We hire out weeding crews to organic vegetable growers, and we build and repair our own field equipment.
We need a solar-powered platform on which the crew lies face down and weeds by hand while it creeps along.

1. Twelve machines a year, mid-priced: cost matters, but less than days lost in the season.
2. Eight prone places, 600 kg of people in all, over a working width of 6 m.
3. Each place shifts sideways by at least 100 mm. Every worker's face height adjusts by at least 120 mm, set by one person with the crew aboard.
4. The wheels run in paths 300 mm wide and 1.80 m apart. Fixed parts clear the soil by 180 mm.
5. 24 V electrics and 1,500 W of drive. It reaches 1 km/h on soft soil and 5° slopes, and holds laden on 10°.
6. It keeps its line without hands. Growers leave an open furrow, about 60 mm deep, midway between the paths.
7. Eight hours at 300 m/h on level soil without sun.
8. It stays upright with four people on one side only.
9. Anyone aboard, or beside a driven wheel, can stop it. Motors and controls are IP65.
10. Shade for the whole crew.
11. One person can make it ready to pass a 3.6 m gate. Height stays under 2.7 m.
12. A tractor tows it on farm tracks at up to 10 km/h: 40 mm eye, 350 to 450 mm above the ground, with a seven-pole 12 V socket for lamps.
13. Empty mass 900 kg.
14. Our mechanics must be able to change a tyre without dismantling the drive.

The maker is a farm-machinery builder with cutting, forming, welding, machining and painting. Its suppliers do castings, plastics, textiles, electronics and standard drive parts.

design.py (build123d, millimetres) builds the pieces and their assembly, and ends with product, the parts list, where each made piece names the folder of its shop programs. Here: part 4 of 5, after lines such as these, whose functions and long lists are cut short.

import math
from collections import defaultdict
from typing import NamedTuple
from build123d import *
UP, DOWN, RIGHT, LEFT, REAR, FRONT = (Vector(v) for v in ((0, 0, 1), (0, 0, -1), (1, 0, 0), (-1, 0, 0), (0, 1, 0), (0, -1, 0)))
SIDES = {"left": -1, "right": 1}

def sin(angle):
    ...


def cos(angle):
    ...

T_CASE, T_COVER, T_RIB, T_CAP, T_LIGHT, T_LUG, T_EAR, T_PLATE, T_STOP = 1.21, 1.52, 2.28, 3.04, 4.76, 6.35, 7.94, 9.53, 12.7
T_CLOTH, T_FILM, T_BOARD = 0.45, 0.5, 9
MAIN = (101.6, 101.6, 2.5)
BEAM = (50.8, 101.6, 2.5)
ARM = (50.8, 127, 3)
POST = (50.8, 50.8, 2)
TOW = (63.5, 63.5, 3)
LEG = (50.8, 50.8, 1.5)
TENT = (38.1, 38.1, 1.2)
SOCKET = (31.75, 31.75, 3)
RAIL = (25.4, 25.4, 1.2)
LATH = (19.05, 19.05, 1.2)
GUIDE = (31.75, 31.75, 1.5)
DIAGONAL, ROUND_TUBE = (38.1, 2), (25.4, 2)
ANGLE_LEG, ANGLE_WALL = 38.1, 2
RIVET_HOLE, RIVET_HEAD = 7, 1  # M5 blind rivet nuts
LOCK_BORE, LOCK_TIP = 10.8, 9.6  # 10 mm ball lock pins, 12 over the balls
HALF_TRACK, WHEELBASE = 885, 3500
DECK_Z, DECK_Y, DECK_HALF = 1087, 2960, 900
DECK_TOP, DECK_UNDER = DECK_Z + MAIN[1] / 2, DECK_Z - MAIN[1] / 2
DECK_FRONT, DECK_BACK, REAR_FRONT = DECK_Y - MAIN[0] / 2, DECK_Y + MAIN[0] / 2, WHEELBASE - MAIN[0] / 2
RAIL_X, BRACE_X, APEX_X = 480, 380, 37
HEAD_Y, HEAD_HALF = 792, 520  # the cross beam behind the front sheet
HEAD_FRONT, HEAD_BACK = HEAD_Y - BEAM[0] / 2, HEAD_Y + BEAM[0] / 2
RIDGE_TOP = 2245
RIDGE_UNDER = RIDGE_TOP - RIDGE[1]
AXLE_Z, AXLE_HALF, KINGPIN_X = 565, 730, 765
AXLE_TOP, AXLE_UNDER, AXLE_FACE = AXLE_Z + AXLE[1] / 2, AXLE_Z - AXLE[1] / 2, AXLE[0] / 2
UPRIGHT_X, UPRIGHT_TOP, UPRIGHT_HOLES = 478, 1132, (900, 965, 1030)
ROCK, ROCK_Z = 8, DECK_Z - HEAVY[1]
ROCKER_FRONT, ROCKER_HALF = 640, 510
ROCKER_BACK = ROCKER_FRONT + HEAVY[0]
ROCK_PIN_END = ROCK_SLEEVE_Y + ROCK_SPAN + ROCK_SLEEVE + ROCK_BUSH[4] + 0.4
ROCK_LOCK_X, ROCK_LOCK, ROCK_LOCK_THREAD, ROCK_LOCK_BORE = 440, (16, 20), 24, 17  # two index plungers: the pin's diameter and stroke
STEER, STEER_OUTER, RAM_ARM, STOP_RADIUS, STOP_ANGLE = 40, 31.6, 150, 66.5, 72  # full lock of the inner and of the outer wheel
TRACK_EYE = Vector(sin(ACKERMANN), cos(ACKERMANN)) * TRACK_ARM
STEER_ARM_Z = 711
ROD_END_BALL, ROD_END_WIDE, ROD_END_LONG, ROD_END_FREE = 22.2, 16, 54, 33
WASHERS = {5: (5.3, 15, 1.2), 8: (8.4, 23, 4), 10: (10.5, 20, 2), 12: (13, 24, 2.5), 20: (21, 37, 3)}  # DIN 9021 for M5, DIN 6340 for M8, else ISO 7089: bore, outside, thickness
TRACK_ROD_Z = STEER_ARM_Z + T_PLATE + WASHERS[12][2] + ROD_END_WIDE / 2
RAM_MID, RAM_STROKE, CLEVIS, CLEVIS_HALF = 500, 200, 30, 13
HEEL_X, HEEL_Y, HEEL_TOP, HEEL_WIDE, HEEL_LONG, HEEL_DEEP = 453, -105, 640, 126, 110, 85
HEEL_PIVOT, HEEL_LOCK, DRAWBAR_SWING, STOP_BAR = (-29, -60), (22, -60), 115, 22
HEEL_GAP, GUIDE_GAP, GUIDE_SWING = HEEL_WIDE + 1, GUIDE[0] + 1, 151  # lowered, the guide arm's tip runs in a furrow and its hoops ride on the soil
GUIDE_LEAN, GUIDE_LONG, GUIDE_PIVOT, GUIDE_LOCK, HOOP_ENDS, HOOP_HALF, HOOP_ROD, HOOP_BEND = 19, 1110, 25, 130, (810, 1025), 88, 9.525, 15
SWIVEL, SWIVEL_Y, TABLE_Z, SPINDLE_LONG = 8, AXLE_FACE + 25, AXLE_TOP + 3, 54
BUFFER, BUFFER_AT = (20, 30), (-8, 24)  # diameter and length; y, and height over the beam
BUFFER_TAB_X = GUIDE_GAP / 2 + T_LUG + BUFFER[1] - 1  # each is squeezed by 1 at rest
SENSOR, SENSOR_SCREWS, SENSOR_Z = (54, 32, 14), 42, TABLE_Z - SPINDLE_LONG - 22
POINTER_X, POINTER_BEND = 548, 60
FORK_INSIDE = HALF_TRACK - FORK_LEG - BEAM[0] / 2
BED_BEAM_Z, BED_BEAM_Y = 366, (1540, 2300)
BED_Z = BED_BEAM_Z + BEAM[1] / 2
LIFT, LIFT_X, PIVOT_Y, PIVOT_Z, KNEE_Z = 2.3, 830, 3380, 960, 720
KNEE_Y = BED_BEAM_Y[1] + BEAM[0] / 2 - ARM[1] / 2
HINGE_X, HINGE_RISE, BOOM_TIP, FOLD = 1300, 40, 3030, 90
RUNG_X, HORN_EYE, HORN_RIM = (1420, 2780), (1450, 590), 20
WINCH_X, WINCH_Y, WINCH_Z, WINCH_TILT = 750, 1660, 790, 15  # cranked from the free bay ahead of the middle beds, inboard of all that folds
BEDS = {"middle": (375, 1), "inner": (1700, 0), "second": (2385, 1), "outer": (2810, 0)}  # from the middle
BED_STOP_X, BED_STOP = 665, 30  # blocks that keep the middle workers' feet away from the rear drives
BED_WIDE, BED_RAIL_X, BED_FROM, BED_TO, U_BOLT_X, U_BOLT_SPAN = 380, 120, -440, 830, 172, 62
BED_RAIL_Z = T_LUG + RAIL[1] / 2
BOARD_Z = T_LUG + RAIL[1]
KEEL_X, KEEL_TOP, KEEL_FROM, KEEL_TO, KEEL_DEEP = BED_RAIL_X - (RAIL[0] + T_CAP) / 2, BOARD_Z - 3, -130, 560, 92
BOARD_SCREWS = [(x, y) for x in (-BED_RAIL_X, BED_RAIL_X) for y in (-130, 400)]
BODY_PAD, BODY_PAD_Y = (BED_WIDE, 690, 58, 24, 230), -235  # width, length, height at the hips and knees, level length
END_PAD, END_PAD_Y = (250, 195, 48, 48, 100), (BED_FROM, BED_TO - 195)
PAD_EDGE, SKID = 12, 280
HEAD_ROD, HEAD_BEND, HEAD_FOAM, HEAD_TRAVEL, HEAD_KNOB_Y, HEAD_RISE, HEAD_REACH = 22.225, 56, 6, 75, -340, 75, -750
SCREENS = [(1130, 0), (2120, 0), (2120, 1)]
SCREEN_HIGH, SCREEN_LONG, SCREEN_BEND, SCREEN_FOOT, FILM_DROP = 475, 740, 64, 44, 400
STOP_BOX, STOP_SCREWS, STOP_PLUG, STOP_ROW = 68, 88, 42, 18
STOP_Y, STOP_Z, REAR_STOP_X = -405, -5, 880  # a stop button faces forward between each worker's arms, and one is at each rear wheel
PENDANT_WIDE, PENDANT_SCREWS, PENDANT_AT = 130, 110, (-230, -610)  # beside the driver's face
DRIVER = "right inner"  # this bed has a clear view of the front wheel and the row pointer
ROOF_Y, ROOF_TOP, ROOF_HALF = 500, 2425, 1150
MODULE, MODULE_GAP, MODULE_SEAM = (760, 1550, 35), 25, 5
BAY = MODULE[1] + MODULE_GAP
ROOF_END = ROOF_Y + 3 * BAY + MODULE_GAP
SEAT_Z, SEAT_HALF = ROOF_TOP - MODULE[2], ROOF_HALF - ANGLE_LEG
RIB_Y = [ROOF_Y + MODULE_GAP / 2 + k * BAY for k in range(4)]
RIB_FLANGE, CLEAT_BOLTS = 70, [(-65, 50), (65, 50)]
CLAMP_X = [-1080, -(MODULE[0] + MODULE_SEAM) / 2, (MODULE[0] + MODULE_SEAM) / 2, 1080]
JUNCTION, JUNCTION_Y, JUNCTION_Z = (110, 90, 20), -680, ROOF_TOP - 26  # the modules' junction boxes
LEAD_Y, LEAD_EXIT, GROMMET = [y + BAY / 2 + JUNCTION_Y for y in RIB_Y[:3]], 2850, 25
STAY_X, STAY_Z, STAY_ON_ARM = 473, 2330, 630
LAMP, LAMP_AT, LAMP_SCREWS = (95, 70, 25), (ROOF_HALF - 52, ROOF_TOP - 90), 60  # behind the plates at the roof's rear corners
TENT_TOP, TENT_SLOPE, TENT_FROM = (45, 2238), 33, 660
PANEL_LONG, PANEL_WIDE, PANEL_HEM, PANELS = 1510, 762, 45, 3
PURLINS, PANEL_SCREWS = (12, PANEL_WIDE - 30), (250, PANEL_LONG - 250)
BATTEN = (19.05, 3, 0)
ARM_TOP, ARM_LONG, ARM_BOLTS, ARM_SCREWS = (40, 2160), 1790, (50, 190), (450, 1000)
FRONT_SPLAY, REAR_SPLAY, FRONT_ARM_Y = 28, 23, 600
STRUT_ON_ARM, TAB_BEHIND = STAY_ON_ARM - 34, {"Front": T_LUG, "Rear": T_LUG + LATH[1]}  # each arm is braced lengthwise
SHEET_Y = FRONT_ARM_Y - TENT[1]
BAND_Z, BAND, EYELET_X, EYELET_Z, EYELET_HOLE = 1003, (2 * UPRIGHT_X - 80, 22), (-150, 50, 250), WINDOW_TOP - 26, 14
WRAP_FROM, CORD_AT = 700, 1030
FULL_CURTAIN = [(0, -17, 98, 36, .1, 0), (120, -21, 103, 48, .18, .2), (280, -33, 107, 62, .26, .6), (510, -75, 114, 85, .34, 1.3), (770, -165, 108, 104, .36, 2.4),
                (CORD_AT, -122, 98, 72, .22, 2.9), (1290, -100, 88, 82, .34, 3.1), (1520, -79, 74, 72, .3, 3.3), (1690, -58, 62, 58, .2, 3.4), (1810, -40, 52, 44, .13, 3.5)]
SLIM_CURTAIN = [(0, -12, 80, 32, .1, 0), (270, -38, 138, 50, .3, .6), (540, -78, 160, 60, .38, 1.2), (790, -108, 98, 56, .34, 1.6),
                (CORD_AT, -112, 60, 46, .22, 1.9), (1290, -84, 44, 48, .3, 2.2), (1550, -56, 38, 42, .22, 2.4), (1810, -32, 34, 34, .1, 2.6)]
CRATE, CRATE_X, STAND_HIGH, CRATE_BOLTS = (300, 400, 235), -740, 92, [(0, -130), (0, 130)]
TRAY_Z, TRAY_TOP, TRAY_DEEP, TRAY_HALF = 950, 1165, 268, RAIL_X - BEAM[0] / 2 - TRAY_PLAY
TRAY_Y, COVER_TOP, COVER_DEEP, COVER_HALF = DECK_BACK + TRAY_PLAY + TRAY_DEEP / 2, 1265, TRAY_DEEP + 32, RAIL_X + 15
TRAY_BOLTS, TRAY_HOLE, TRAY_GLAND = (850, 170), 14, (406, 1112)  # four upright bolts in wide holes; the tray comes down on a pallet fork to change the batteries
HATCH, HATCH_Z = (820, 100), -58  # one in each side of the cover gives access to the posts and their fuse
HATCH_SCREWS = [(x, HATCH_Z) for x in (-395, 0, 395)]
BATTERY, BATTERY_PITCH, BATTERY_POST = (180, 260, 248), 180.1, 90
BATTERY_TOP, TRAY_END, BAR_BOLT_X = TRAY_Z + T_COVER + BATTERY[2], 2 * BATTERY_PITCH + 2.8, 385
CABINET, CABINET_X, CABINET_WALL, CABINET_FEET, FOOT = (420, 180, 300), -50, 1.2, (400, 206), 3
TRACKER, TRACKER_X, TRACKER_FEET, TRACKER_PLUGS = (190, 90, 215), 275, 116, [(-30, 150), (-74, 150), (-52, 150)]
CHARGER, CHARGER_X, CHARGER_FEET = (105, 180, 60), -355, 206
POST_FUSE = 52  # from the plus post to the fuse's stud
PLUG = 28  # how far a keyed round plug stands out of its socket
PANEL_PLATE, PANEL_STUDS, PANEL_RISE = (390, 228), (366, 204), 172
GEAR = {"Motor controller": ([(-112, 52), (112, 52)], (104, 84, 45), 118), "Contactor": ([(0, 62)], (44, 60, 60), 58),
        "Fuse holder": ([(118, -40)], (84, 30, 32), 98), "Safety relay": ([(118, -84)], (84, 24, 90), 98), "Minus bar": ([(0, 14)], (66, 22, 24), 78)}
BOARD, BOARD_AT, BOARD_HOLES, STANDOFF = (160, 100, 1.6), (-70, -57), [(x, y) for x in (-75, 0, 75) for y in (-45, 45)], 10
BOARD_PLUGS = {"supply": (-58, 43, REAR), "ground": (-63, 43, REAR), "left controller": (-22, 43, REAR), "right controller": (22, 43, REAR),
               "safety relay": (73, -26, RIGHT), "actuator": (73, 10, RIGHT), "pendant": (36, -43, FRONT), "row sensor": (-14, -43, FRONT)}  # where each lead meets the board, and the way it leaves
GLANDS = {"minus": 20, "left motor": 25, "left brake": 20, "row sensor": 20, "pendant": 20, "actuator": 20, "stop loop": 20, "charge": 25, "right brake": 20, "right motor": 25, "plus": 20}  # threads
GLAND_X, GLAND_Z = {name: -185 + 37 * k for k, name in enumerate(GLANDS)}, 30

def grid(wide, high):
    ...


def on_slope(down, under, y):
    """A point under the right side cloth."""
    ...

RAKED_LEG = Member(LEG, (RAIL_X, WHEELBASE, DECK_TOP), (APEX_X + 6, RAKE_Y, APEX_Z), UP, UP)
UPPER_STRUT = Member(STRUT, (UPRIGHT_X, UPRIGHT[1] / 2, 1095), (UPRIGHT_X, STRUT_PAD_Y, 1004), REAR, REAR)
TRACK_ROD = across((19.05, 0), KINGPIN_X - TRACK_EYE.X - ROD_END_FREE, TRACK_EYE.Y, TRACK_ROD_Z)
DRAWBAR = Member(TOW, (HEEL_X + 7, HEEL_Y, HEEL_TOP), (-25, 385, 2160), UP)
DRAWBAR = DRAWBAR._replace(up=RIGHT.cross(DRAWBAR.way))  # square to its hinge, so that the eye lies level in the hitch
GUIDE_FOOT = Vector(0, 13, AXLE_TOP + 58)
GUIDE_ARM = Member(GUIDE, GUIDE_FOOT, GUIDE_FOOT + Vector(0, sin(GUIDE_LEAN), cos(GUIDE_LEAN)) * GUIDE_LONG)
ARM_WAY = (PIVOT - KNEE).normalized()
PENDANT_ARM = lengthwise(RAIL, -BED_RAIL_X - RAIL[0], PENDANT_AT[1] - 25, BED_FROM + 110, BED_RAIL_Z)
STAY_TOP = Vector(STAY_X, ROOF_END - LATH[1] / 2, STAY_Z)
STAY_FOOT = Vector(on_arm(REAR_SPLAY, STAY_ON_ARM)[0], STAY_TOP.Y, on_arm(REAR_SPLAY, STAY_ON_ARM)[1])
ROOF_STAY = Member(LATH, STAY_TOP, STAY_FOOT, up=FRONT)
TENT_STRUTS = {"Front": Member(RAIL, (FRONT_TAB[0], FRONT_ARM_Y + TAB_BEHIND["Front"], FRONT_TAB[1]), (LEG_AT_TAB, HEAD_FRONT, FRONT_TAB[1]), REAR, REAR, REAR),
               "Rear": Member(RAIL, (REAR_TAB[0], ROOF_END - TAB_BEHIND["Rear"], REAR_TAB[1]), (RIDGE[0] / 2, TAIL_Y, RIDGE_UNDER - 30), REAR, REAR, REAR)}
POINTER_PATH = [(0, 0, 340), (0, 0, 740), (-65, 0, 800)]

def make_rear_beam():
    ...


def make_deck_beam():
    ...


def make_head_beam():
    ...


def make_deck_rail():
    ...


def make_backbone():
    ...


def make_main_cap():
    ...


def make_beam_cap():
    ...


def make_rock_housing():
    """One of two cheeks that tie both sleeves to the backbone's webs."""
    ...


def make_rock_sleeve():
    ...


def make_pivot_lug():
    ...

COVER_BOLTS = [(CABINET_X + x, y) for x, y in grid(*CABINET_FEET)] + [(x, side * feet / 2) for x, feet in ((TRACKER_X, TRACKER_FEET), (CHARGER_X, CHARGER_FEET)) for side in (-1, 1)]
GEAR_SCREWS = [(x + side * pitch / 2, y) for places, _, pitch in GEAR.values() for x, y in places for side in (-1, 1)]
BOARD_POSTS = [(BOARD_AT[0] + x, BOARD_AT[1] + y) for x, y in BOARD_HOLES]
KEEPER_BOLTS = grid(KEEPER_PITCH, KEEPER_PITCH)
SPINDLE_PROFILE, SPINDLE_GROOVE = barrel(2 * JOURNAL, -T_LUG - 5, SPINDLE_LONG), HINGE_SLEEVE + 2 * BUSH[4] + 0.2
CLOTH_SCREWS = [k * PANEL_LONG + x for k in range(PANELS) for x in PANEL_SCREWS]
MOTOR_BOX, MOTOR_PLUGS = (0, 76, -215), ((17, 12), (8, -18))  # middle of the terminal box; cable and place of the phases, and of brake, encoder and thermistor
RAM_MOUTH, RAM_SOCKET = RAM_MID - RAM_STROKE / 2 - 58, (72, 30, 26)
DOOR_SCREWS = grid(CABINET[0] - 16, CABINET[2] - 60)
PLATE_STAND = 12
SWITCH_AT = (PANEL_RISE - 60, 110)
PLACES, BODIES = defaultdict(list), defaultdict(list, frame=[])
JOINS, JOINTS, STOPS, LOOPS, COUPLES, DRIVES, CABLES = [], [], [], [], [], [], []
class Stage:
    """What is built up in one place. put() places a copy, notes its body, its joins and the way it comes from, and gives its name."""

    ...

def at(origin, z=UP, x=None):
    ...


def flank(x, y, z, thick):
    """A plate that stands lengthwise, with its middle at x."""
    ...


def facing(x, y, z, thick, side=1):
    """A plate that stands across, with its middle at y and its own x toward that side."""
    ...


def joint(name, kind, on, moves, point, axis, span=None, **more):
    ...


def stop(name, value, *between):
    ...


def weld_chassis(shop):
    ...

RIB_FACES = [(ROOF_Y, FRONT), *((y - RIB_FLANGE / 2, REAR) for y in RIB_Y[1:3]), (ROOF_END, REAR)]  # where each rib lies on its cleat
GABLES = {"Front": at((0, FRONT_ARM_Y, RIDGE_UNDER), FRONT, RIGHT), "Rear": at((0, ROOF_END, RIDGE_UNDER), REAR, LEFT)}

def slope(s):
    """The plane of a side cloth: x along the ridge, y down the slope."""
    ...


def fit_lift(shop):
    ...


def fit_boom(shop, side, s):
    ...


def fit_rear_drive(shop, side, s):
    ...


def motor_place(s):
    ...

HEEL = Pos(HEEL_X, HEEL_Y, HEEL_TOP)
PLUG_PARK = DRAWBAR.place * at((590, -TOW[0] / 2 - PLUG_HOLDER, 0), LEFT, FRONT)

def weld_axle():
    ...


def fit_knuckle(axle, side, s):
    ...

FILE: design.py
def fit_front_axle(shop):
    axle = weld_axle()
    stop("axle rock", ROCK, "Rock stop-1", "Head beam-1")
    stop("axle rock", -ROCK, "Rock stop-2", "Head beam-1")
    for side, s in SIDES.items():
        fit_knuckle(axle, side, s)
    nose = Vector(-KINGPIN_X, RAM_ARM, STEER_ARM_Z + T_PLATE / 2)
    tail = nose + RIGHT * RAM_MID
    swung_in = {"turn": {"at": nose, "axis": UP, "angle": 20}, "path": [RIGHT * 50, UP * 45, LEFT * 900]}
    case, rod = axle.put("Actuator", at(tail, UP, LEFT), swung_in, body="actuator"), axle.also("Actuator rod", at(nose), "actuator rod")
    for eye, way, fork, body in ((tail, LEFT, case, "actuator"), (nose, RIGHT, rod, "actuator rod")):
        axle.put("Clevis pin", at(eye + UP * CLEVIS / 2, UP, way), UP, 45, body, snap=fork)
    joint("actuator", "hinge", "axle", "actuator", tail, UP)
    joint("actuator rod", "slide", "actuator", "actuator rod", tail, LEFT, (-RAM_STROKE / 2, RAM_STROKE / 2))
    LOOPS.append({"between": ["actuator rod", "left knuckle"], "at": nose, "axis": UP})
    # The actuator gives 3 kN throughout: "rated" is on its 106 mm lever at full lock, "peak" on 150 mm straight ahead
    DRIVES.append({"joint": "left steering", "by": [case, rod], "rated": 315, "peak": 450, "speed": 5.7, "brake": True})
    track, eyes = Stage("track rod", "track rod"), {s: Vector(s * (KINGPIN_X - TRACK_EYE.X), TRACK_EYE.Y, TRACK_ROD_Z) for s in (-1, 1)}
    track.put("Track rod", TRACK_ROD.place)
    for side, s in SIDES.items():
        eye = eyes[s]
        end = Stage(f"{side} rod end", track.body)
        end.put("Rod end", at(eye, UP, LEFT * s))
        end.also("Rod end ball", at(eye), f"{side} knuckle")
        end.put("Jam nut", at(eye + LEFT * s * ROD_END_FREE, RIGHT * s), LEFT * s, 30)
        track.add(end, RIGHT * s, 30)
        axle.put("Washer M12", Pos(eye.X, eye.Y, STEER_ARM_Z + T_PLATE), UP, 20, f"{side} knuckle")
    axle.add(track, REAR, 30)
    for side, s in SIDES.items():
        axle.screw("Bolt M12x45", at(eyes[s] + UP * ROD_END_WIDE / 2), ROD_END_WIDE + WASHERS[12][2] + T_PLATE, f"{side} knuckle")
    joint("track rod", "hinge", "left knuckle", "track rod", eyes[-1], UP)
    LOOPS.append({"between": ["track rod", "right knuckle"], "at": eyes[1], "axis": UP})
    shop.add(axle, FRONT, 450)
    keeper = at((0, ROCK_PIN_END, ROCK_Z), REAR)
    shop.put("Keeper", keeper, REAR, 30, "axle")
    for x, y in KEEPER_BOLTS:
        shop.screw("Bolt M8x25", keeper * Pos(x, y, T_PLATE), body="axle")
    # With people aboard the axle is pinned, so that all four wheels bear a crew on one side, and the frame twists to follow the soil. It rocks only on the way to the field.
    locks = [f"{side} axle pin" for side in SIDES]
    for name, s in zip(locks, (-1, 1)):
        seat = at((s * ROCK_LOCK_X, HEAD_FRONT, ROCK_Z), REAR)
        shop.put("Axle plunger", seat, REAR, 40)
        pin = shop.also("Axle plunger pin", seat, name)
        joint(name, "slide", "frame", name, seat.position, REAR, (0, ROCK_LOCK[1]))
    joint("axle rock", "hinge", "frame", "axle", (0, HEAD_Y, ROCK_Z), REAR, (-ROCK, ROCK), after=dict.fromkeys(locks, ROCK_LOCK[1]), holds_by=[pin, "Rock lock pad-2"])


def hinge_on_axle(shop, arm, base, spacer, pivot, lock, gap, cheek, swing, locked):
    """Hangs an arm between two cheeks, on a spacer that the bolt clamps. Raised, it leans past upright on a stop, and is pinned through both cheeks."""
    name, fork = f"{arm.name} pin", gap + 2 * cheek
    grip = 10 * math.ceil((fork + 1) / 10)
    arm.put(spacer, at(pivot + LEFT * gap / 2), LEFT, gap + 5, base)
    shop.add(arm, FRONT, 200)
    shop.screw(f"Bolt M12x{10 * math.ceil((fork + 15) / 10)}", at(pivot + RIGHT * fork / 2, RIGHT), fork, base)
    pin = shop.lock(name, grip, at(lock + LEFT * fork / 2, LEFT, UP), base)
    joint(arm.name, "hinge", base, arm.body, pivot, RIGHT, (0, swing), after={name: grip + LOCK_TIP - cheek}, holds_by=[pin, locked])


def fit_guide_swivel(shop):
    swivel, down = Stage("guide swivel", "guide swivel"), at((0, SWIVEL_Y, TABLE_Z), DOWN)
    table = swivel.put("Guide table", Pos(0, SWIVEL_Y, TABLE_Z))
    spindle = swivel.put("Guide spindle", down, DOWN, 20, weld=table)
    cheeks = [swivel.put("Guide cheek", flank(s * (GUIDE_GAP + T_LUG) / 2, GUIDE_FOOT.Y, GUIDE_FOOT.Z, T_LUG), UP, weld=table) for s in (-1, 1)]
    swivel.put("Guide stop", GUIDE_ARM.place * at((GUIDE_LOCK, 0, -GUIDE[1] / 2), DOWN, REAR), REAR, 40, weld=cheeks)
    swivel.put("Sensor magnet", down * Pos(0, 0, SPINDLE_LONG), DOWN, 15)
    shop.add(swivel, UP, 65)
    shop.put("Circlip 30", down * Pos(0, 0, SPINDLE_GROOVE), {"path": [DOWN * 15, REAR * 60]}, body=swivel.body, snap=spindle)
    shop.put("Row sensor", Pos(0, SWIVEL_Y, SENSOR_Z), REAR, 60, "axle")
    for s in (-1, 1):
        shop.screw("Screw M4x8", at((s * SENSOR_SCREWS / 2, SWIVEL_Y, SENSOR_Z - T_CAP), DOWN), body="axle")
        seat = Vector(s * BUFFER_TAB_X, BUFFER_AT[0], AXLE_TOP + BUFFER_AT[1])
        shop.put("Guide buffer", at(seat, LEFT * s), FRONT, 60, "axle")
        shop.screw("Bolt M6x12", at(seat + RIGHT * s * T_LUG, RIGHT * s), body="axle")
        stop(swivel.name, s * SWIVEL, table, f"Buffer tab-{1 + (s > 0)}")
    joint(swivel.name, "hinge", "axle", swivel.body, down.position, UP, (-SWIVEL, SWIVEL), holds_by="load")  # the furrow turns it


def stow_on_axle(shop):
    y = -AXLE_FACE - SOCKET[2] - ROUND_TUBE[0] / 2
    pointer = shop.put("Row pointer", Pos(POINTER_X, y, 0), UP, 280, "axle")
    for end in (POINTER_PATH[0], POINTER_PATH[2]):
        way = (Vector(end) - Vector(POINTER_PATH[1])).normalized()
        shop.put("Tube plug", Pos(POINTER_X, y, 0) * at(end, way, REAR), way, 20, "axle", press=pointer)
    shop.put("Star knob M8", at((POINTER_X, y - ROUND_TUBE[0] / 2 - 20, AXLE_Z), FRONT), FRONT, 25, "axle")
    # To tow: hitch up, take the actuator off its two pins, free the axle, and last draw the four index plungers of the rear drives. They are let in again before unhitching,
    # so that the spring brakes hold the machine whenever it stands alone.
    drawbar = Stage("drawbar", "drawbar")
    heel = drawbar.put("Drawbar heel", HEEL)
    for s in (-1, 1):
        drawbar.put("Heel rib", HEEL * facing(0, s * TOW[1] / 2, -T_LUG, T_LIGHT), DOWN, weld=heel)
    tube = drawbar.put("Drawbar", DRAWBAR.place, UP, weld=heel)
    drawbar.put("Towing eye", DRAWBAR.place * Pos(DRAWBAR.length, 0, 0), DRAWBAR.way, weld=tube)
    holder = drawbar.put("Plug holder", PLUG_PARK * Pos(0, 0, 76), Plane(PLUG_PARK).x_dir, weld=tube)
    drawbar.put("Trailer plug", PLUG_PARK, DRAWBAR.way, 30, rests=holder)
    hinge_on_axle(shop, drawbar, "axle", "Drawbar spacer", *((HEEL * Pos(0, *spot)).position for spot in (HEEL_PIVOT, HEEL_LOCK)), HEEL_GAP, T_PLATE, DRAWBAR_SWING, heel)
    stop("drawbar", 0, heel, "Drawbar stop-1")
    stop("drawbar", DRAWBAR_SWING, heel, "Drawbar stop-2")
    fit_guide_swivel(shop)
    guide = Stage("guide arm", "guide arm")
    tube = guide.put("Guide arm", GUIDE_ARM.place)
    for turn, way in ((0, LEFT), (180, RIGHT)):
        guide.put("Guide hoop", GUIDE_ARM.place * Rot(turn, 0, 0), way, 30, weld=tube)
    guide.put("Guide plug", at(GUIDE_ARM.b, GUIDE_ARM.way), GUIDE_ARM.way, 20, press=tube)
    hinge_on_axle(shop, guide, "guide swivel", "Guide spacer", *(GUIDE_FOOT + GUIDE_ARM.way * along for along in (GUIDE_PIVOT, GUIDE_LOCK)), GUIDE_GAP, T_LUG, GUIDE_SWING, tube)
    stop("guide arm", 0, tube, "Guide stop-1")
    stop("guide arm", GUIDE_SWING, tube, "Guide table-1")


CABINET_PLACE = at((CABINET_X, TRAY_Y + CABINET[1] / 2, COVER_TOP + FOOT), FRONT)
PLATE_PLACE = CABINET_PLACE * Pos(0, PANEL_RISE, PLATE_STAND + T_LIGHT)
BATTERY_X = [(k - 1.5) * BATTERY_PITCH for k in range(4)]


def fit_batteries(shop):
    pack, ends = Stage("battery pack", "frame"), {}
    tray = pack.put("Battery tray", Pos(0, TRAY_Y, TRAY_Z))
    for s in (-1, 1):
        ends[s] = pack.put("Tray end", at((s * TRAY_END, TRAY_Y, TRAY_Z + T_COVER), UP, RIGHT * s), RIGHT * s, weld=tray)
        pack.put("Tray bearer", Pos(s * TRAY_BOLTS[0] / 2, TRAY_Y, TRAY_Z - T_LUG), DOWN, weld=tray)
    for s in (-1, 1):
        pack.put("End tape", at((s * TRAY_END, TRAY_Y, BATTERY_TOP - 32), LEFT * s), LEFT * s, 10, glue=ends[s])
        pack.put("Wall tape", at((0, TRAY_Y + s * (TRAY_DEEP / 2 - T_COVER), TRAY_TOP - 25), FRONT * s), FRONT * s, 10, glue=tray)
        seat = at((s * TRAY_GLAND[0], TRAY_Y + TRAY_DEEP / 2, TRAY_GLAND[1]), REAR)
        pack.put("Gland", seat, REAR, 20)
        pack.put("Gland nut", seat * Pos(0, 0, -T_COVER) * Rot(180, 0, 0), FRONT, 20)
    cells = [pack.put("Battery", Pos(x, TRAY_Y, TRAY_Z + T_COVER) * Rot(0, 0, 180 * k), UP, 260) for k, x in enumerate(BATTERY_X)]
    pack.put("Post fuse", Pos(BATTERY_X[-1], TRAY_Y + BATTERY_POST, BATTERY_TOP + 2), UP, 30, clamp=cells[-1])
    pack.put("Battery bar", Pos(0, TRAY_Y - ANGLE_LEG / 2, BATTERY_TOP), UP)
    for s in (-1, 1):
        pack.screw("Bolt M8x16", Pos(s * BAR_BOLT_X, TRAY_Y, BATTERY_TOP + ANGLE_WALL), ANGLE_WALL + T_RIB)
    shop.add(pack, DOWN, 300)
    for x, y in grid(*TRAY_BOLTS):
        seat = at((x, TRAY_Y + y, TRAY_Z - T_LUG), DOWN)
        shop.put("Tray washer", seat, DOWN, 10)
        shop.screw("Bolt M8x25", seat * Pos(0, 0, WASHERS[8][2]))
    for out in (FRONT, REAR):
        side = at(Vector(0, TRAY_Y, COVER_TOP) + out * COVER_DEEP / 2, out, LEFT * out.Y)
        shop.put("Battery hatch", side * Pos(0, HATCH_Z), {"path": [out * 5, UP * 120]})
        for x, z in HATCH_SCREWS:
            shop.screw("Tapping screw 4.8x13", side * Pos(x, z, T_CASE))


def fit_electrics(shop):
    shop.put("Cabinet", CABINET_PLACE, {"path": [UP * 30, RIGHT * 1500]})
    shop.put("Tracker", Pos(TRACKER_X, TRAY_Y, COVER_TOP), UP, 30)
    shop.put("Charger", Pos(CHARGER_X, TRAY_Y, COVER_TOP), UP, 30)
    for x, y in COVER_BOLTS:
        shop.screw("Tapping screw 4.8x13", Pos(x, TRAY_Y + y, COVER_TOP + FOOT))
    for name, size in GLANDS.items():
        piece, place = "Gland" if size == 20 else "Large gland", CABINET_PLACE * Pos(GLAND_X[name], GLAND_Z) * Rot(0, 0, 30)
        shop.put(piece, place * Rot(180, 0, 0), REAR, 20)
        shop.put(f"{piece} nut", place * Pos(0, 0, CABINET_WALL), FRONT, 20)
    panel = Stage("control panel", "frame")
    panel.put("Mounting plate", PLATE_PLACE * Pos(0, 0, -T_LIGHT))
    for name, (places, _, _) in GEAR.items():
        for x, y in places:
            panel.put(name, PLATE_PLACE * Pos(x, y), FRONT, 30)
    for x, y in GEAR_SCREWS:
        panel.screw("Screw M4x8", PLATE_PLACE * Pos(x, y, FOOT))
    for x, y in BOARD_POSTS:
        panel.put("Standoff", PLATE_PLACE * Pos(x, y), FRONT, 10)
    panel.put("Control board", PLATE_PLACE * Pos(*BOARD_AT, STANDOFF), FRONT, 30)
    for x, y in BOARD_POSTS:
        panel.screw("Screw M3x6", PLATE_PLACE * Pos(x, y, STANDOFF + BOARD[2]))
    shop.add(panel, {"path": [FRONT * 520, LEFT * 1500]})
    for x, y in grid(*PANEL_STUDS):
        shop.screw("Bolt M6x12", PLATE_PLACE * Pos(x, y))
    switch = CABINET_PLACE * at((CABINET_WALL - CABINET[0] / 2, *SWITCH_AT), LEFT)
    shop.put("Main switch", switch, RIGHT, 45)
    shop.put("Gland nut", switch * Pos(0, 0, CABINET_WALL), LEFT, 45)
    door = CABINET_PLACE * Pos(0, CABINET[2] / 2, CABINET[1])
    shop.put("Cabinet door", door, {"path": [FRONT * 4, UP * 8, FRONT * 20]})
    for x, y in DOOR_SCREWS:
        shop.screw("Screw M4x8", door * Pos(x, y, 1.5))
    crate = Pos(CRATE_X, WHEELBASE, DECK_TOP + STAND_HIGH + T_RIB)
    shop.put("Crate", crate, UP, 30)
    for x, y in CRATE_BOLTS:
        shop.screw("Bolt M8x16", crate * Pos(x, y, 3), 3 + T_RIB)


def clamp_to_beam(shop, place, body):
    """A square U-bolt from below, through a plate that lies on the beam; its nuts take 10 N m."""
    bolt = shop.put("U bolt", place, DOWN, 130, body)
    for k in (-1, 1):
        shop.put("Nut M10", place * Pos(0, k * U_BOLT_SPAN / 2, T_LUG), UP, 20, body)
    return bolt


def fit_bed(shop, name, origin, row, carrier, beam, out, span):
    bed, head, place = Stage(f"{name} bed frame", f"{name} bed"), f"{name} headrest", Pos(origin)
    saddle = bed.put("Bed saddle", place)
    rails = [bed.put("Bed rail", place * at((k * BED_RAIL_X, 0, BED_RAIL_Z), UP, REAR), UP, weld=saddle) for k in (-1, 1)]
    tail = place * Pos(0, BED_BEAM_Y[1] - BED_BEAM_Y[0], 0)
    bed.put("Bed skid", tail, DOWN, weld=rails)
    for k, rail in zip((-1, 1), rails):
        bed.put("Bed keel" if row else "Bed hook", (place if row else tail) * flank(k * KEEL_X, 0, 0, T_CAP), UP if row else DOWN, weld=rail)
    bed.put("Stop plate", place * facing(0, STOP_Y + T_LIGHT / 2, 0, T_LIGHT), DOWN, weld=rails)
    if name == DRIVER:
        arm = bed.put("Pendant arm", place * PENDANT_ARM.place, LEFT, weld=rails[0])
        bed.put("Pendant plate", place * Pos(*PENDANT_AT, T_LUG - T_LIGHT), DOWN, weld=arm)
        for end, way in ((PENDANT_ARM.a, FRONT), (PENDANT_ARM.b, REAR)):
            bed.put("Rail plug", place * at(end, way), way, 20, press=arm)
    for k, rail in zip((-1, 1), rails):
        bed.put("Rail plug", place * at((k * BED_RAIL_X, BED_TO, BED_RAIL_Z), REAR), REAR, 20, press=rail)
    shop.add(bed, UP if row else {"path": [REAR * 28, UP * 130]})
    bolts = [clamp_to_beam(shop, place * Pos(k * U_BOLT_X, 0, 0), bed.body) for k in (-1, 1)]
    fit_control(shop, ("Stop box", "Stop button"), place * at((0, STOP_Y, STOP_Z), FRONT), STOP_SCREWS, "Screw M5x10", bed.body)
    if name == DRIVER:
        fit_control(shop, ("Pendant",), place * Pos(*PENDANT_AT, T_LUG), PENDANT_SCREWS, "Screw M5x10", bed.body)
    board = shop.put("Bed board", place * Pos(0, 0, BOARD_Z), UP, 30, bed.body)
    for x, y in BOARD_SCREWS:
        shop.put("Tapping screw 4.2x9.5", place * at((x, y, BOARD_Z - RAIL[2]), DOWN), DOWN, 40, bed.body)
    for pad, y in (("Body", BODY_PAD_Y), *(("End", y) for y in END_PAD_Y)):
        core = shop.put(f"{pad} foam", place * Pos(0, y, BOARD_Z + T_BOARD), UP, 30, bed.body, glue=board)
        shop.put(f"{pad} cover", place * Pos(0, y, BOARD_Z + T_BOARD), UP, 70, bed.body, glue=core)
    rest, loop = Stage(head, head), place * Pos(0, 0, T_LUG + RAIL[2] + HEAD_ROD / 2)
    hoop = rest.put("Headrest", loop)
    rest.put("Head foam", loop, {"along": hoop}, glue=hoop)
    shop.add(rest, FRONT, 200)
    knobs = [shop.put("Star knob M8", place * at((k * BED_RAIL_X, HEAD_KNOB_Y, T_LUG), DOWN), DOWN, 25, head) for k in (-1, 1)]
    joint(bed.body, "slide", carrier, bed.body, origin, out, span, holds_by=[bolts[0], beam])
    joint(head, "slide", bed.body, head, loop.position, FRONT, (-HEAD_TRAVEL, HEAD_TRAVEL), holds_by=[knobs[0], rails[0]])


def fit_beds(shop):
    (middle, _), (inner, _), (second, _), (outer, _) = BEDS.values()
    half, screen, foot = BED_WIDE / 2, SCREENS[1][0], SCREEN_FOOT / 2
    limits = {"middle": (BED_STOP / 2 + half, BED_STOP_X - BED_STOP / 2 - half), "inner": (HORN_EYE[0] + HORN_RIM + half, screen - foot - half),
              "second": (screen + foot + half, outer - SKID / 2 - half), "outer": (second + half + SKID / 2, BOOM_TIP - half)}  # each slides until it meets its neighbour
    for k, (side, s) in enumerate(SIDES.items()):
        for x, row in SCREENS:
            place, screen_body = Pos(s * x, BED_BEAM_Y[row], BED_Z), f"{side} boom" if x > HINGE_X else "lift"
            stand = Stage(f"{side} screen {x} {row}", screen_body)
            base = stand.put("Screen foot", place)
            post = stand.put("Screen post", place * Pos(0, 0, T_LUG), UP, weld=base)
            stand.put("Screen film", place * Pos(0, -(SCREEN_LONG + SCREEN_BEND) / 2, T_LUG + SCREEN_HIGH), FRONT, 700, glue=post)
            stand.put("Tube plug", place * at((0, -SCREEN_LONG, T_LUG + SCREEN_HIGH), FRONT), FRONT, 20, press=post)
            shop.add(stand, UP, 30)
            clamp_to_beam(shop, place, screen_body)
        for name, (x, row) in BEDS.items():
            beam = "Rear middle beam-1" if x < HINGE_X else f"Rear boom beam-{k + 1}" if row else f"Front {side} boom beam-1"
            fit_bed(shop, f"{side} {name}", Vector(s * x, BED_BEAM_Y[row], BED_Z), row, "lift" if x < HINGE_X else f"{side} boom", beam, RIGHT * s, [limit - x for limit in limits[name]])
        face = at((s * REAR_STOP_X, WHEELBASE + MAIN[0] / 2, DECK_Z), REAR)
        shop.rivet_nuts([face * Pos(end * STOP_SCREWS / 2, 0, 0) for end in (-1, 1)], "Rear beam-1")
        fit_control(shop, ("Stop box", "Stop button"), face * Pos(0, 0, RIVET_HEAD), STOP_SCREWS, "Screw M5x16", "frame")


def fit_control(shop, pieces, face, pitch, screw, body):
    """A bought control on two screws."""
    shop.put(pieces[0], face, Plane(face).z_dir, 30, body)
    for piece in pieces[1:]:
        shop.also(piece, face, body)
    for k in (-1, 1):
        shop.screw(screw, face * Pos(k * pitch / 2, 0, FOOT), body=body)


def arm_place(end, s):
    splay = FRONT_SPLAY if end == "Front" else REAR_SPLAY
    return GABLES[end] * Pos(s * ARM_TOP[0], ARM_TOP[1] - RIDGE_UNDER, 0) * Rot(0, 0, s * splay - 90)


def fit_tent_frame(shop):
    for s in (-1, 1):
        out = Plane(slope(s)).z_dir
        for k in range(PANELS):
            panel = Stage(f"side panel {k + 1 + PANELS * (s > 0)}", "frame")
            cloth = panel.put("Side cloth", slope(s) * Pos(k * PANEL_LONG, 0, 0))
            hem = (slope(s) * Pos(k * PANEL_LONG, PANEL_WIDE - 1, 0)).position
            panel.put("Swag", at(hem + LEFT * s * T_CLOTH, DOWN, FRONT * s), DOWN, 30, sew=cloth)
            shop.add(panel, out, 25)
        for down in PURLINS:
            shop.put("Batten", slope(s) * Pos(0, down, T_CLOTH + BATTEN[1] / 2), out, 20)
            for x in CLOTH_SCREWS:
                shop.screw("Tapping screw 4.8x13", slope(s) * Pos(x, down, T_CLOTH + BATTEN[1]))
        for end in GABLES:
            arm, place, out = Stage(f"tent arm {len(PLACES['Tent arm']) + 1}", "frame"), arm_place(end, s), Plane(GABLES[end]).z_dir
            tube = arm.put("Tent arm", place * Pos(0, 0, TENT[1] / 2))
            for along in (*ARM_BOLTS, STAY_ON_ARM):
                arm.put("Arm sleeve", place * at((along, 0, 0), RIGHT, UP), out, 45, weld=tube)
            shop.add(arm, out, 30)
            for along in ARM_BOLTS:
                shop.screw("Bolt M8x55", place * Pos(along, 0, TENT[1]), TENT[1] + T_LIGHT)
        shop.screw("Bolt M8x55", arm_place("Front", s) * Pos(STAY_ON_ARM, 0, TENT[1]), TENT[1] + TAB_BEHIND["Front"])


def fit_roof(shop):
    for y, z, way in (*((y, RIDGE_TOP, UP) for y in LEAD_Y), (LEAD_EXIT, RIDGE_UNDER, DOWN)):
        shop.put("Grommet", at((0, y, z), way), way, 10)
    roof = Stage("roof frame", "frame")
    rail_place = lambda s: at((s * ROOF_HALF, (ROOF_Y + ROOF_END) / 2, SEAT_Z - ANGLE_WALL), UP, REAR * s)
    rail = roof.put("Edge rail", rail_place(-1))
    seats = [roof.put("Module seat", at((0, y, SEAT_Z), DOWN, way), RIGHT, weld=rail) for y, way in ((ROOF_Y, LEFT), (ROOF_END, RIGHT))]
    ribs = [roof.put("Roof rib", Pos(0, y, RIDGE_TOP), RIGHT, weld=rail) for y in RIB_Y[1:3]]
    rails = [rail, roof.put("Edge rail", rail_place(1), RIGHT, weld=seats + ribs)]
    for y, bearer, thick in zip(RIB_Y, (seats[0], *ribs, seats[1]), (ANGLE_WALL, T_RIB, T_RIB, ANGLE_WALL)):
        for x in CLAMP_X:
            roof.put("Weld nut", at((x, y, SEAT_Z - thick), DOWN), DOWN, 50, weld=bearer)
    for seat, y, way in zip(seats, (ROOF_Y, ROOF_END), (FRONT, REAR)):
        fascia = roof.put("Fascia", facing(0, y + way.Y * T_RIB / 2, RIDGE_TOP, T_RIB), way, weld=[seat, *rails])
    for s in (-1, 1):
        roof.put("Lamp plate", facing(s * LAMP_AT[0], ROOF_END + 1.5 * T_RIB, LAMP_AT[1], T_RIB, s), REAR, weld=fascia)
    for s in (-1, 1):
        lamp = at((s * LAMP_AT[0], ROOF_END + 2 * T_RIB, LAMP_AT[1]), REAR)
        roof.put("Rear lamp", lamp, REAR, 30)
        for k in (-1, 1):
            roof.screw("Screw M4x8", lamp * at((k * LAMP_SCREWS / 2, 0, -T_RIB), DOWN))
    shop.add(roof, UP)
    for y, way in RIB_FACES:
        for x, z in CLEAT_BOLTS:
            shop.screw("Bolt M12x30", at((x, y + way.Y * T_RIB, RIDGE_TOP + z), way), T_RIB + T_PLATE)
    for s in (-1, 1):
        stay, welded = ROOF_STAY.on(s), Stage(f"roof stay {1 + (s > 0)}", "frame")
        tube = welded.put("Roof stay", stay.place)
        for end in (stay.a, stay.b):
            welded.put("Stay sleeve", at(end + FRONT * LATH[1] / 2, UP, REAR), FRONT, 25, weld=tube)
        shop.add(welded, RIGHT * s, 60)
        shop.screw("Bolt M8x35", at(stay.a + REAR * (LATH[1] / 2 + T_RIB), REAR), LATH[1] + T_RIB)
        shop.screw("Bolt M8x80", at(stay.b + REAR * (LATH[1] / 2 + TENT[1]), REAR), TENT[1] + TAB_BEHIND["Rear"])
    for place in MODULE_PLACES:
        shop.put("Module frame", place, UP, 50)
        back = shop.also("Module back", place)
        shop.also("Module glass", place, glue=back)  # laminated
    for k, y in enumerate(RIB_Y):
        for x in CLAMP_X:
            shop.put("Module clamp" if k in (1, 2) else "End clamp", Pos(x, y, ROOF_TOP) * Rot(0, 0, 180 * (k == 3)), UP, 20)
            shop.screw("Bolt M8x55", Pos(x, y, ROOF_TOP + T_EAR))  # the clamp bridges the gap and draws the module frames down


MODULE_PLACES = [Pos(k * (MODULE[0] + MODULE_SEAM), y + BAY / 2, SEAT_Z) for y in RIB_Y[:3] for k in (-1, 0, 1)]


def hang_gables(shop):
    for end, gable_place in GABLES.items():
        out = Plane(gable_place).z_dir
        sheet = shop.put(f"{end} sheet", gable_place * Pos(0, 0, TENT[1]), out, 10)
        for s, curtain in ((-1, "Full curtain"), (1, "Slim curtain")):
            arm = arm_place(end, s)
            for along in ARM_SCREWS:
                shop.put("Cloth washer", arm * Pos(along, 0, TENT[1] + T_CLOTH), out, 10)
                shop.screw("Tapping screw 4.8x13", arm * Pos(along, 0, TENT[1] + T_CLOTH + WASHERS[5][2]))
            shop.put("Arm wrap", arm * Pos(WRAP_FROM, 0, TENT[1]) * Rot(180, 0, 0), -out, 39, sew=sheet)
            shop.put(curtain, arm * Pos(0, 0, TENT[1] + T_CLOTH), out, 10, sew=sheet)
    shop.put("Seam band", facing(0, SHEET_Y - 1.5 * T_CLOTH, BAND_Z, T_CLOTH), FRONT, 5, sew="Front sheet-1")
    window = shop.put("Window", facing(0, SHEET_Y + T_FILM / 2, 0, T_FILM), DOWN, 30, sew="Front sheet-1")
    for x in EYELET_X:
        shop.put("Eyelet", facing(x, SHEET_Y + T_FILM / 2, EYELET_Z, T_FILM), FRONT, 10, stake=window)
    shop.put("Side flap", facing(0, SHEET_Y + T_CLOTH / 2, 0, T_CLOTH), DOWN, 30, sew="Front sheet-1")
    shop.put("Skirt", facing(0, SHEET_Y - T_CLOTH / 2, 0, T_CLOTH), DOWN, 30, sew=window)


def build():
    shop = Stage("machine", "frame")
    weld_chassis(shop)
    fit_lift(shop)
    for side, s in SIDES.items():
        fit_rear_drive(shop, side, s)
        fit_boom(shop, side, s)
    fit_batteries(shop)
    fit_electrics(shop)
    fit_beds(shop)
    fit_front_axle(shop)
    fit_tent_frame(shop)
    fit_roof(shop)
    hang_gables(shop)
    stow_on_axle(shop)
    return shop.steps


# ---------------------------------------------------------------- Wiring

def cable(d, *route, finish="black rubber", place=Location()):
    """Lays a cable round corners with bends of 3.3 diameters. A body's name holds for the corners after it; between two bodies it hangs free."""
    body, corners, through = "frame", [], []
    for item in route:
        if isinstance(item, str):
            body = item
        else:
            corners.append((body, (place * Pos(item)).position))
    ways = [(b - a).normalized() for (_, a), (_, b) in zip(corners, corners[1:])]
    for (body, corner), before, after in zip(corners, ways[:1] + ways, ways + ways[-1:]):
        back = 3.3 * d * math.tan(math.radians(before.get_angle(after) / 2))
        through += [[body, corner - before * back, before], [body, corner + after * back, after]] if back > 1 else [[body, corner, after]]
    CABLES.append({"d": d, "finish": finish, "through": through})


def wire_roof():
    """The three modules of a bay are in parallel; each bay's lead runs inside the ridge and down a leg."""
    z, pitch, half = JUNCTION_Z + 10, MODULE[0] + MODULE_SEAM, JUNCTION[0] / 2
    for k, y in enumerate(LEAD_Y):
        for s in (-1, 1):
            cable(7, (s * (pitch - half), y, z), (s * (pitch - 200), y, z), (s * (pitch / 2 + 70), y, SEAT_Z - 5), (s * (pitch / 2 - 70), y, SEAT_Z - 5), (s * 200, y, z), (s * half, y, z))
        x, aside, core = 4.9 * cos(120 * k + 30), 4.9 * sin(120 * k + 30), RIDGE_UNDER + 32 + 10 * (k > 0)
        lane, end = DECK_Y - LEG[1] / 2 - 10 - aside, Vector(TRACKER_X + TRACKER_PLUGS[k][0], TRAY_Y - TRACKER[1] / 2 - PLUG, COVER_TOP + TRACKER_PLUGS[k][1])
        cable(8, (0, y, JUNCTION_Z), (0, y, core), (x, (y + LEAD_EXIT) / 2, core), (x, LEAD_EXIT - aside, core), (x, LEAD_EXIT - aside, RIDGE_UNDER - 40),
              (105 + x, lane, 2000), (255 + x, lane, 1650), (end.X, lane, end.Z), end)


def gland(name, behind, aside=0):
    """A gland's mouth and the first corner outside it."""
    return [(CABINET_PLACE * Pos(GLAND_X[name] + aside, GLAND_Z, z)).position for z in (0, -behind)]


def terminal(name, x, y, k=0):
    """A point on the face of a unit in the cabinet."""
    places, size, _ = GEAR[name]
    return Vector(places[k][0] + x, PANEL_RISE + places[k][1] + y, PLATE_STAND + T_LIGHT + size[2])


def to_gland(name, end, depth=None, aside=0):
    """From a terminal through the cabinet to a gland."""
    x = GLAND_X[name] + aside
    corners = [end, (end.X, end.Y, depth), (x, GLAND_Z, depth)] if depth else [*end, (x, GLAND_Z, Vector(end[-1]).Z)]
    return [(CABINET_PLACE * Pos(p)).position for p in corners]


def on_board(plug, out=0):
    x, y, way = BOARD_PLUGS[plug]
    return tuple(Vector(BOARD_AT[0] + x, PANEL_RISE + BOARD_AT[1] + y, PLATE_STAND + T_LIGHT + STANDOFF + 7) + way * (6 + out))

def wire_cabinet():
    bridge = lambda d, a, b, depth, finish="black rubber": cable(d, a, (a.X, a.Y, depth), (b.X, b.Y, depth), b, finish=finish, place=CABINET_PLACE)
    switch, (high, deep) = CABINET_WALL - CABINET[0] / 2 + 36, SWITCH_AT
    fuse, contact = terminal("Fuse holder", -30, -6), terminal("Contactor", 0, -20)
    cable(10, fuse, (fuse.X, fuse.Y, deep - 4), (switch, fuse.Y, deep - 4), finish="red rubber", place=CABINET_PLACE)
    cable(10, (switch, high - 10, deep + 10), (0, high - 10, deep + 10), (0, contact.Y, deep + 10), contact, finish="red rubber", place=CABINET_PLACE)
    for k, (side, s) in enumerate(SIDES.items()):
        bridge(8, terminal("Contactor", s * 10, 20), terminal("Motor controller", -s * 32, 30, k), 110, "red rubber")
        bridge(8, terminal("Minus bar", s * 27, 0), terminal("Motor controller", -s * 22, 8, k), 102)
        (x, y, _), end = on_board(f"{side} controller", 14), terminal("Motor controller", -s * 42, -20, k)
        cable(4, on_board(f"{side} controller"), on_board(f"{side} controller", 14), (x, y, 92), (end.X, end.Y, 92), end, finish="grey rubber", place=CABINET_PLACE)
    bridge(4, terminal("Safety relay", -6, 0), terminal("Contactor", 16, -8), 170, "grey rubber")
    (x, y, _), minus = on_board("supply", 14), terminal("Motor controller", -44, 10)
    cable(4, on_board("supply"), on_board("supply", 14), (x, y, deep - 14), (x, high, deep - 14), (switch, high, deep - 14), finish="red rubber", place=CABINET_PLACE)
    x, y, _ = on_board("ground", 14)
    cable(4, on_board("ground"), on_board("ground", 14), (x, y, 80), (minus.X, minus.Y, 80), minus, place=CABINET_PLACE)
    relay = terminal("Safety relay", -42, 0)
    cable(4, on_board("safety relay"), (relay.X, *on_board("safety relay")[1:]), finish="grey rubber", place=CABINET_PLACE)


def wire_drives():
    post = lambda k, way, s: Vector(BATTERY_X[k] + s * 9, TRAY_Y + way * BATTERY_POST, BATTERY_TOP + 15)
    for k in range(3):
        cable(10, post(k, -(-1) ** k, 1), post(k + 1, -(-1) ** k, -1))
    for name, battery, s, end, finish in (("minus", 0, -1, terminal("Minus bar", -13, 0), "black rubber"), ("plus", 3, 1, terminal("Fuse holder", 34, 0), "red rubber")):
        last, out, x, z = post(battery, 1, s) + RIGHT * (POST_FUSE - 9) * (s > 0), gland(name, 125), s * TRAY_GLAND[0], TRAY_GLAND[1]
        cable(10, *to_gland(name, end, 134), *out, (x, out[1].Y, out[1].Z), (x, out[1].Y, z), (x, last.Y, z), (x + s * 22, last.Y, last.Z), last, finish=finish)
    lane, low = TRAY_Y - TRAY_DEEP / 2 + 8, COVER_TOP + 8
    cable(8, (CHARGER_X + 38, TRAY_Y - CHARGER[1] / 2, low), (CHARGER_X + 38, lane, low), (TRACKER_X - 60, lane, low), (TRACKER_X - 60, TRAY_Y - TRACKER[1] / 2, low))
    for aside, end, finish in ((3.6, terminal("Fuse holder", -8, 6), "red rubber"), (-3.6, terminal("Minus bar", 13, 0), "black rubber")):  # through a seal with two holes
        out, x = gland("charge", 80, aside), TRACKER_X + 4 * aside
        rise = out[1] + Vector(60, -25, 110 - 2 * aside)
        cable(7, *to_gland("charge", end, 130, aside), *out, rise, (x, rise.Y, rise.Z), (x, TRAY_Y + TRACKER[1] / 2, rise.Z), finish=finish)
    for k, (side, s) in enumerate(SIDES.items()):
        for (d, x), name, z in zip(MOTOR_PLUGS, (f"{side} motor", f"{side} brake"), (152, 166)):
            (mouth, _), end = gland(name, 0), (motor_place(s) * Pos(MOTOR_BOX) * Pos(x, 8, -35 - PLUG)).position
            lane = REAR_FRONT - 60 + 2 * s * x
            cable(d, *to_gland(name, terminal("Motor controller", s * x, -30, k), z), mouth, (mouth.X, lane, mouth.Z), (mouth.X, lane, DECK_UNDER - 10), (mouth.X, end.Y, end.Z), end)


def wire_axle():
    """The actuator's and the row sensor's cables run one above the other along the backbone, hang slack at the pivot, and follow the left upper strut."""
    strut, under = UPPER_STRUT.on(-1), DECK_UNDER - 6
    ram = Vector(RAM_MID - KINGPIN_X - RAM_SOCKET[0], RAM_ARM - RAM_SOCKET[1], STEER_ARM_Z + T_PLATE / 2 + RAM_SOCKET[2] + PLUG)
    sensor = Vector(0, SWIVEL_Y + SENSOR[1] / 2 + PLUG, SENSOR_Z + SENSOR[2] / 2)
    leads = {"actuator": ([on_board("actuator"), Vector(on_board("actuator", 38)) + UP * 12], [(-UPRIGHT_X, 32, 830), "actuator", ram + UP * 45, ram]),
             "row sensor": ([on_board("row sensor")], [(-UPRIGHT_X - 10, 32, AXLE_TOP + 70), (-UPRIGHT_X + 50, AXLE_FACE + 20, AXLE_Z + 30), (-120, AXLE_FACE + 6, AXLE_Z), sensor + Vector(-70, 35), sensor + REAR * 35, sensor])}
    for k, (name, (inside, end)) in enumerate(leads.items()):
        out, lane, beside = gland(name, 84 + 10 * k), -MAIN[0] / 2 - 5, -RAIL_X - 45
        run = [(beside, DECK_Y, under), (lane, DECK_Y, under), (lane, DECK_FRONT - 30, under), (lane, DECK_FRONT - 170, DECK_Z + 20), (lane, HEAD_BACK + 300, DECK_Z + 20), (-150, HEAD_BACK + 120, DECK_UNDER - 150)]
        axle = [(-330, ROCKER_BACK, ROCK_Z - 110), (-410, ROCKER_FRONT - 30, ROCK_Z - 60), strut.b - strut.way * 32 + DOWN * 40, strut.a + strut.way * 25 + DOWN * 32]
        cable(8, *to_gland(name, inside), *out, (out[1].X, out[1].Y, under - 10 * k), (beside, out[1].Y, under - 10 * k), *(Vector(p) + DOWN * 10 * k for p in run),
              "axle", *(Vector(p) + LEFT * 10 * k for p in axle), *end)


def bed_lead(side, name, hand):
    """From the left (-1) or right (1) plug of a bed's stop button to a clip under that bed; from there the lead hangs slack, so that the bed can slide."""
    (x, row), y, z = BEDS[name], STOP_Y - STOP_PLUG, STOP_Z - STOP_ROW
    origin = Vector(SIDES[side] * x, BED_BEAM_Y[row], BED_Z)
    return [origin + Vector(hand * across, along, up) for across, along, up in ((STOP_BOX / 2 + PLUG, y, z), (90, y, z), (90, -330, z - 10), (20, -220, -85))]


def wire_beds():
    """The stop loop goes to the rear buttons, down each lift arm, and from bed to bed, slack at each hinge. The pendant's cable follows it on the right."""
    tip, back, low = STOP_BOX / 2 + PLUG, WHEELBASE + MAIN[0] / 2 + RIVET_HEAD + STOP_PLUG, DECK_UNDER - 16
    (front, rear), under, tie = (y - BEAM[0] / 2 - 22 for y in BED_BEAM_Y), BED_BEAM_Z - BEAM[1] / 2 - 8, LIFT_X + BEAM[0] / 2 + 14
    relay, out = terminal("Safety relay", -42, 0) + DOWN * 26, gland("stop loop", 110)
    cable(8, *to_gland("stop loop", [relay, (GLAND_X["stop loop"], relay.Y, relay.Z)]), *out, (out[1].X, out[1].Y, low), (out[1].X, back, low), (-150, back, DECK_Z - STOP_ROW), (tip - REAR_STOP_X, back, DECK_Z - STOP_ROW))
    cable(8, *((s * (REAR_STOP_X - tip), back, DECK_Z + STOP_ROW) for s in (-1, 1)))
    lane = LIFT_X - ARM[0] / 2 - 12
    arm = [Vector(lane, PIVOT_Y, PIVOT_Z) - ARM_WAY * 110, (lane, KNEE_Y - 35, KNEE_Z - 8), (lane, KNEE_Y - 35, BED_BEAM_Z + 60)]
    to_hinge = [(lane - 40, rear - 180, under), (tie + 20, rear - 220, under), (tie, rear - 330, BED_BEAM_Z), (tie, WINCH_Y + 60, BED_BEAM_Z), (tie, WINCH_Y - 50, under), (tie, front - 10, under),
                (tie + 120, front, BED_BEAM_Z), (HINGE_X - 170, front, BED_BEAM_Z), (HINGE_X - 90, front, under)]
    past_hinge = [(HINGE_X + 70, front, BED_Z - 12), (RUNG_X[0] + 60, front, BED_BEAM_Z), (BEDS["inner"][0] - 20, front, BED_BEAM_Z)]
    for side, s in SIDES.items():
        on_side = lambda *corners: [Vector(s * x, y, z) for x, y, z in corners]
        into = lambda name, hand: [f"{side} {name} bed", *bed_lead(side, name, s * hand)[::-1]]
        out_of = lambda name: [f"{side} {name} bed", *bed_lead(side, name, s)]
        gap, corner, rung, boom = FORK_INSIDE + BEAM[0] + 9, REAR_STOP_X + tip + 28, RUNG_X[1] - POST[0] / 2 - 6, f"{side} boom"
        cable(8, *on_side((REAR_STOP_X + tip, back, DECK_Z - STOP_ROW), (corner, back, DECK_Z - STOP_ROW), (corner, back, low - 6), (gap, back, low - 6), (gap, PIVOT_Y, low)),
              "lift", *on_side(*arm, (lane, KNEE_Y - 35, under + 20), (BEDS["middle"][0], rear - 25, under + 20)), *into("middle", -1))
        cable(8, *out_of("middle"), "lift", *on_side(*to_hinge), boom, *on_side(*past_hinge), *into("inner", -1))
        cable(8, *out_of("inner"), boom, *on_side((BEDS["inner"][0] + 180, front, BED_BEAM_Z), (BEDS["outer"][0] - 140, front, BED_BEAM_Z)), *into("outer", -1))
        cable(8, *out_of("outer"), boom, *on_side((rung + 40, front - 20, under), (rung, WINCH_Y - 50, under), (rung, WINCH_Y + 60, BED_BEAM_Z), (rung, rear - 25, BED_BEAM_Z), (BEDS["second"][0] + 160, rear - 25, under + 20)), *into("second", 1))
    out, socket = gland("pendant", 104), Vector(BEDS["inner"][0] + PENDANT_AT[0], BED_BEAM_Y[0] + PENDANT_AT[1] + 25, BED_Z + 30)
    beside = lambda corners, shift: [Vector(p) + Vector(shift) for p in corners]
    cable(8, *to_gland("pendant", [on_board("pendant")]), *out, (out[1].X, out[1].Y, PIVOT_Z + 40), (640, out[1].Y, PIVOT_Z + 40), "lift", *beside(arm, (-10, 0, 0)), *beside(to_hinge, (9, -9, -5)),
          "right boom", *beside(past_hinge, (9, -9, -5)), f"{DRIVER} bed", socket + Vector(110, 380, -90), socket + Vector(64, 260, -10), socket + Vector(64, 110, 0), socket + REAR * 40, socket)


def wire_lamps():
    """The towing lead is wound round the drawbar, and runs on along the right side of the frame and up the roof stay to both rear lamps."""
    on_bar = lambda along, turn, radius: (DRAWBAR.place * Rot(turn, 0, 0) * Pos(along, -radius, 0)).position
    coil = [on_bar(750 - a / 20, a, 56 + 10 * sin(a / 14)) for a in range(30, 2251, 60)]
    hinge, under, back = (HEEL * Pos(-120, *HEEL_PIVOT)).position, AXLE_UNDER - 9, AXLE_FACE + 9  # a slack loop passes the hinge's axis beside the nut, and goes on under the beam
    strut, leg, tail, behind = UPPER_STRUT, RAKED_LEG, TENT_STRUTS["Rear"], ROOF_END - 45
    lamps = [Vector(s * LAMP_AT[0], ROOF_END + 2 * T_RIB, LAMP_AT[1]) for s in (1, -1)]
    cable(6, "drawbar", PLUG_PARK.position, on_bar(605, 0, 62), on_bar(640, 0, 80), on_bar(745, 0, 78), *coil, on_bar(540, 90, 38), on_bar(170, 90, 38), on_bar(60, 135, 56), hinge + UP * 80, hinge,
          "axle", (hinge.X, HEEL_Y, under), (hinge.X, back, under), (UPRIGHT_X - 60, back, AXLE_TOP),
          (UPRIGHT_X - 42, 45, 760), (UPRIGHT_X - 38, 30, 1020), Vector(strut.a) + strut.way * 60 + DOWN * 32, Vector(strut.b) - strut.way * 32 + DOWN * 32, (410, ROCKER_FRONT - 30, ROCK_Z - 60), (330, ROCKER_BACK, ROCK_Z - 110),
          "frame", (150, HEAD_BACK + 120, DECK_UNDER - 150), (MAIN[0] / 2 + 4, HEAD_BACK + 300, DECK_Z + 20), (MAIN[0] / 2 + 4, DECK_FRONT - 170, DECK_Z + 20), (MAIN[0] / 2 + 4, DECK_FRONT - 30, DECK_UNDER - 6),
          (MAIN[0] / 2 + 4, DECK_Y, DECK_UNDER - 6), (RAIL_X + 45, DECK_Y, DECK_UNDER - 6), (RAIL_X + 45, DECK_BACK + 50, DECK_UNDER - 6), (RAIL_X + 45, REAR_FRONT - 30, DECK_TOP + 6),
          Vector(leg.a) + leg.way * 60 + RIGHT * 46, Vector(leg.b) - leg.way * 500 + RIGHT * 46, Vector(tail.b) + Vector(0, -30, -70), Vector(tail.a) + Vector(0, -50, -50), STAY_FOOT + Vector(70, -25, -30),
          STAY_FOOT + Vector(50, -15, 120), STAY_TOP + Vector(10, -25, 0), (lamps[0].X - 3, behind, LAMP_AT[1]), lamps[0] + LEFT * 3)
    cable(6, lamps[0] + RIGHT * 3, (lamps[0].X + 3, behind - 10, LAMP_AT[1]), (lamps[1].X, behind - 10, LAMP_AT[1]), lamps[1])


def cord(d, finish, body, points):
    ways = [(b - a).normalized() for a, b in zip(points[:1] + points, points[1:] + points[-1:])]
    CABLES.append({"d": d, "finish": finish, "through": [[body, p, way] for p, way in zip(points, ways)]})


def tie_up():
    """Shock cords round the gathered curtains and swags."""
    for end in GABLES:
        for s, rows in ((-1, FULL_CURTAIN), (1, SLIM_CURTAIN)):
            along, inner, outer, full, *_ = next(row for row in rows if row[0] == CORD_AT)
            arch = [(along, s * ((inner + outer) / 2 - (outer - inner + 11) / 2 * cos(a)), TENT[1] + T_CLOTH + 3 + (full + 2) * sin(a)) for a in range(0, 181, 30)]
            cord(5, "grey rubber", "frame", [(arm_place(end, s) * Pos(p)).position for p in arch])
    for s in (-1, 1):
        for along, d, finish in ((PANEL_LONG, 12, BLUE), (30, 8, "black rubber")):
            loop = [on_slope(down, under, TENT_FROM + along) for down, under in ((PANEL_WIDE - 75, -8), (PURLINS[1], -11), (PANEL_WIDE + 12, -8), (PANEL_WIDE + 48, 40), (PANEL_WIDE + 20, 95))]
            cord(d, finish, "frame", [Vector(s * p.X, p.Y, p.Z) for p in loop])


def wire_up():
    wire_roof()
    wire_cabinet()
    wire_drives()
    wire_axle()
    wire_beds()
    wire_lamps()
    tie_up()


def copies(piece, shape):
    return [place * shape for place in PLACES[piece]]


BLACK, WHITE, BLUE = "#22252a paint", "#f1f1ef fabric", "#2f6fc0 fabric"


def made(folder, material="structural steel S355", finish=BLACK):
    return {"folder": folder, "material": material, "finish": finish}


def bought(*facts, **more):
    return dict(zip(("bought", "material", "finish", "grams", "threads"), facts), **more)


def thread(male, d, pitch, start, end):
    return {"male": male, "d": d, "pitch": pitch, "from": start, "to": end}


def inserts(pitch):
    return [thread(False, 4, 0.7, (side * pitch / 2, 0, 0), (side * pitch / 2, 0, 8)) for side in (-1, 1)]


JACK = "push-pull spindle jack, 2000 kg both ways, a hand-cranked actuator with self-locking lead screw Tr22x4 on a thrust ball race"
WINCH = "hand winch 500 kg with 4:1 spur reducer and load brake"
FRONT_WHEEL, REAR_WHEEL = "wheel 4.5 x 15, 5 on 140, with ribbed pneumatic tyre 6.40-15, 750 kg at 10 km/h", "wheel 5.5 x 15, 5 on 140, with lugged pneumatic tyre 7.50-15, 1200 kg at 10 km/h"
UNIT = "flanged bearing unit UCF209-28, shaft 44.45, bolts 105 apart"
GEARMOTOR = "brushless gear motor 24 V 750 W, planetary 100:1, 30 rpm, with 5 N m spring brake and encoder, IP65"
BEARINGS = "inner wheel bearing, taper roller 30206", "outer wheel bearing, taper roller 30205"
ACTUATOR = "electric linear actuator 24 V, 3000 N, 15 mm/s, stroke 200, with holding brake, potentiometer and end switches, IP65"
ROD_END = "ball joint rod end ISO 12240-4 K 12, M12 stud"
AXLE_PLUNGER = "spring index plunger M24 x 2 with rest position, hardened pin 16 x 20"
ENCLOSURE = "steel enclosure 420 x 300 x 180 with sealed door, IP65"
STOP = "emergency stop station 68 x 68, 40 mm head, 2 NC, IP65"
SOLAR = "framed solar panel 36 V 150 W, 1550 x 760 x 35"
CABINET_THREADS = ([thread(False, 4, 0.7, (x, y + CABINET[2] / 2, CABINET[1]), (x, y + CABINET[2] / 2, CABINET[1] - 14)) for x, y in DOOR_SCREWS]
                   + [thread(False, 6, 1, (x, y + PANEL_RISE, PLATE_STAND), (x, y + PANEL_RISE, CABINET_WALL)) for x, y in grid(*PANEL_STUDS)])

if __name__ == "__main__":
    order = build()
    wire_up()
    assembly = Compound(children=[
        *copies("Rear beam", make_rear_beam()),  # Rear beam
        *copies("Deck rail", make_deck_rail()),  # Deck rail
        *copies("Deck beam", make_deck_beam()),  # Deck beam
        *copies("Backbone", make_backbone()),  # Backbone
        *copies("Head beam", make_head_beam()),  # Head beam
        *copies("Rock housing", make_rock_housing()),  # Rock housing
        *copies("Rock sleeve", make_rock_sleeve()),  # Rock sleeve
        *copies("Main cap", make_main_cap()),  # Main cap
        *copies("Beam cap", make_beam_cap()),  # Beam cap
        *copies("Pivot lug", make_pivot_lug()),  # Pivot lug
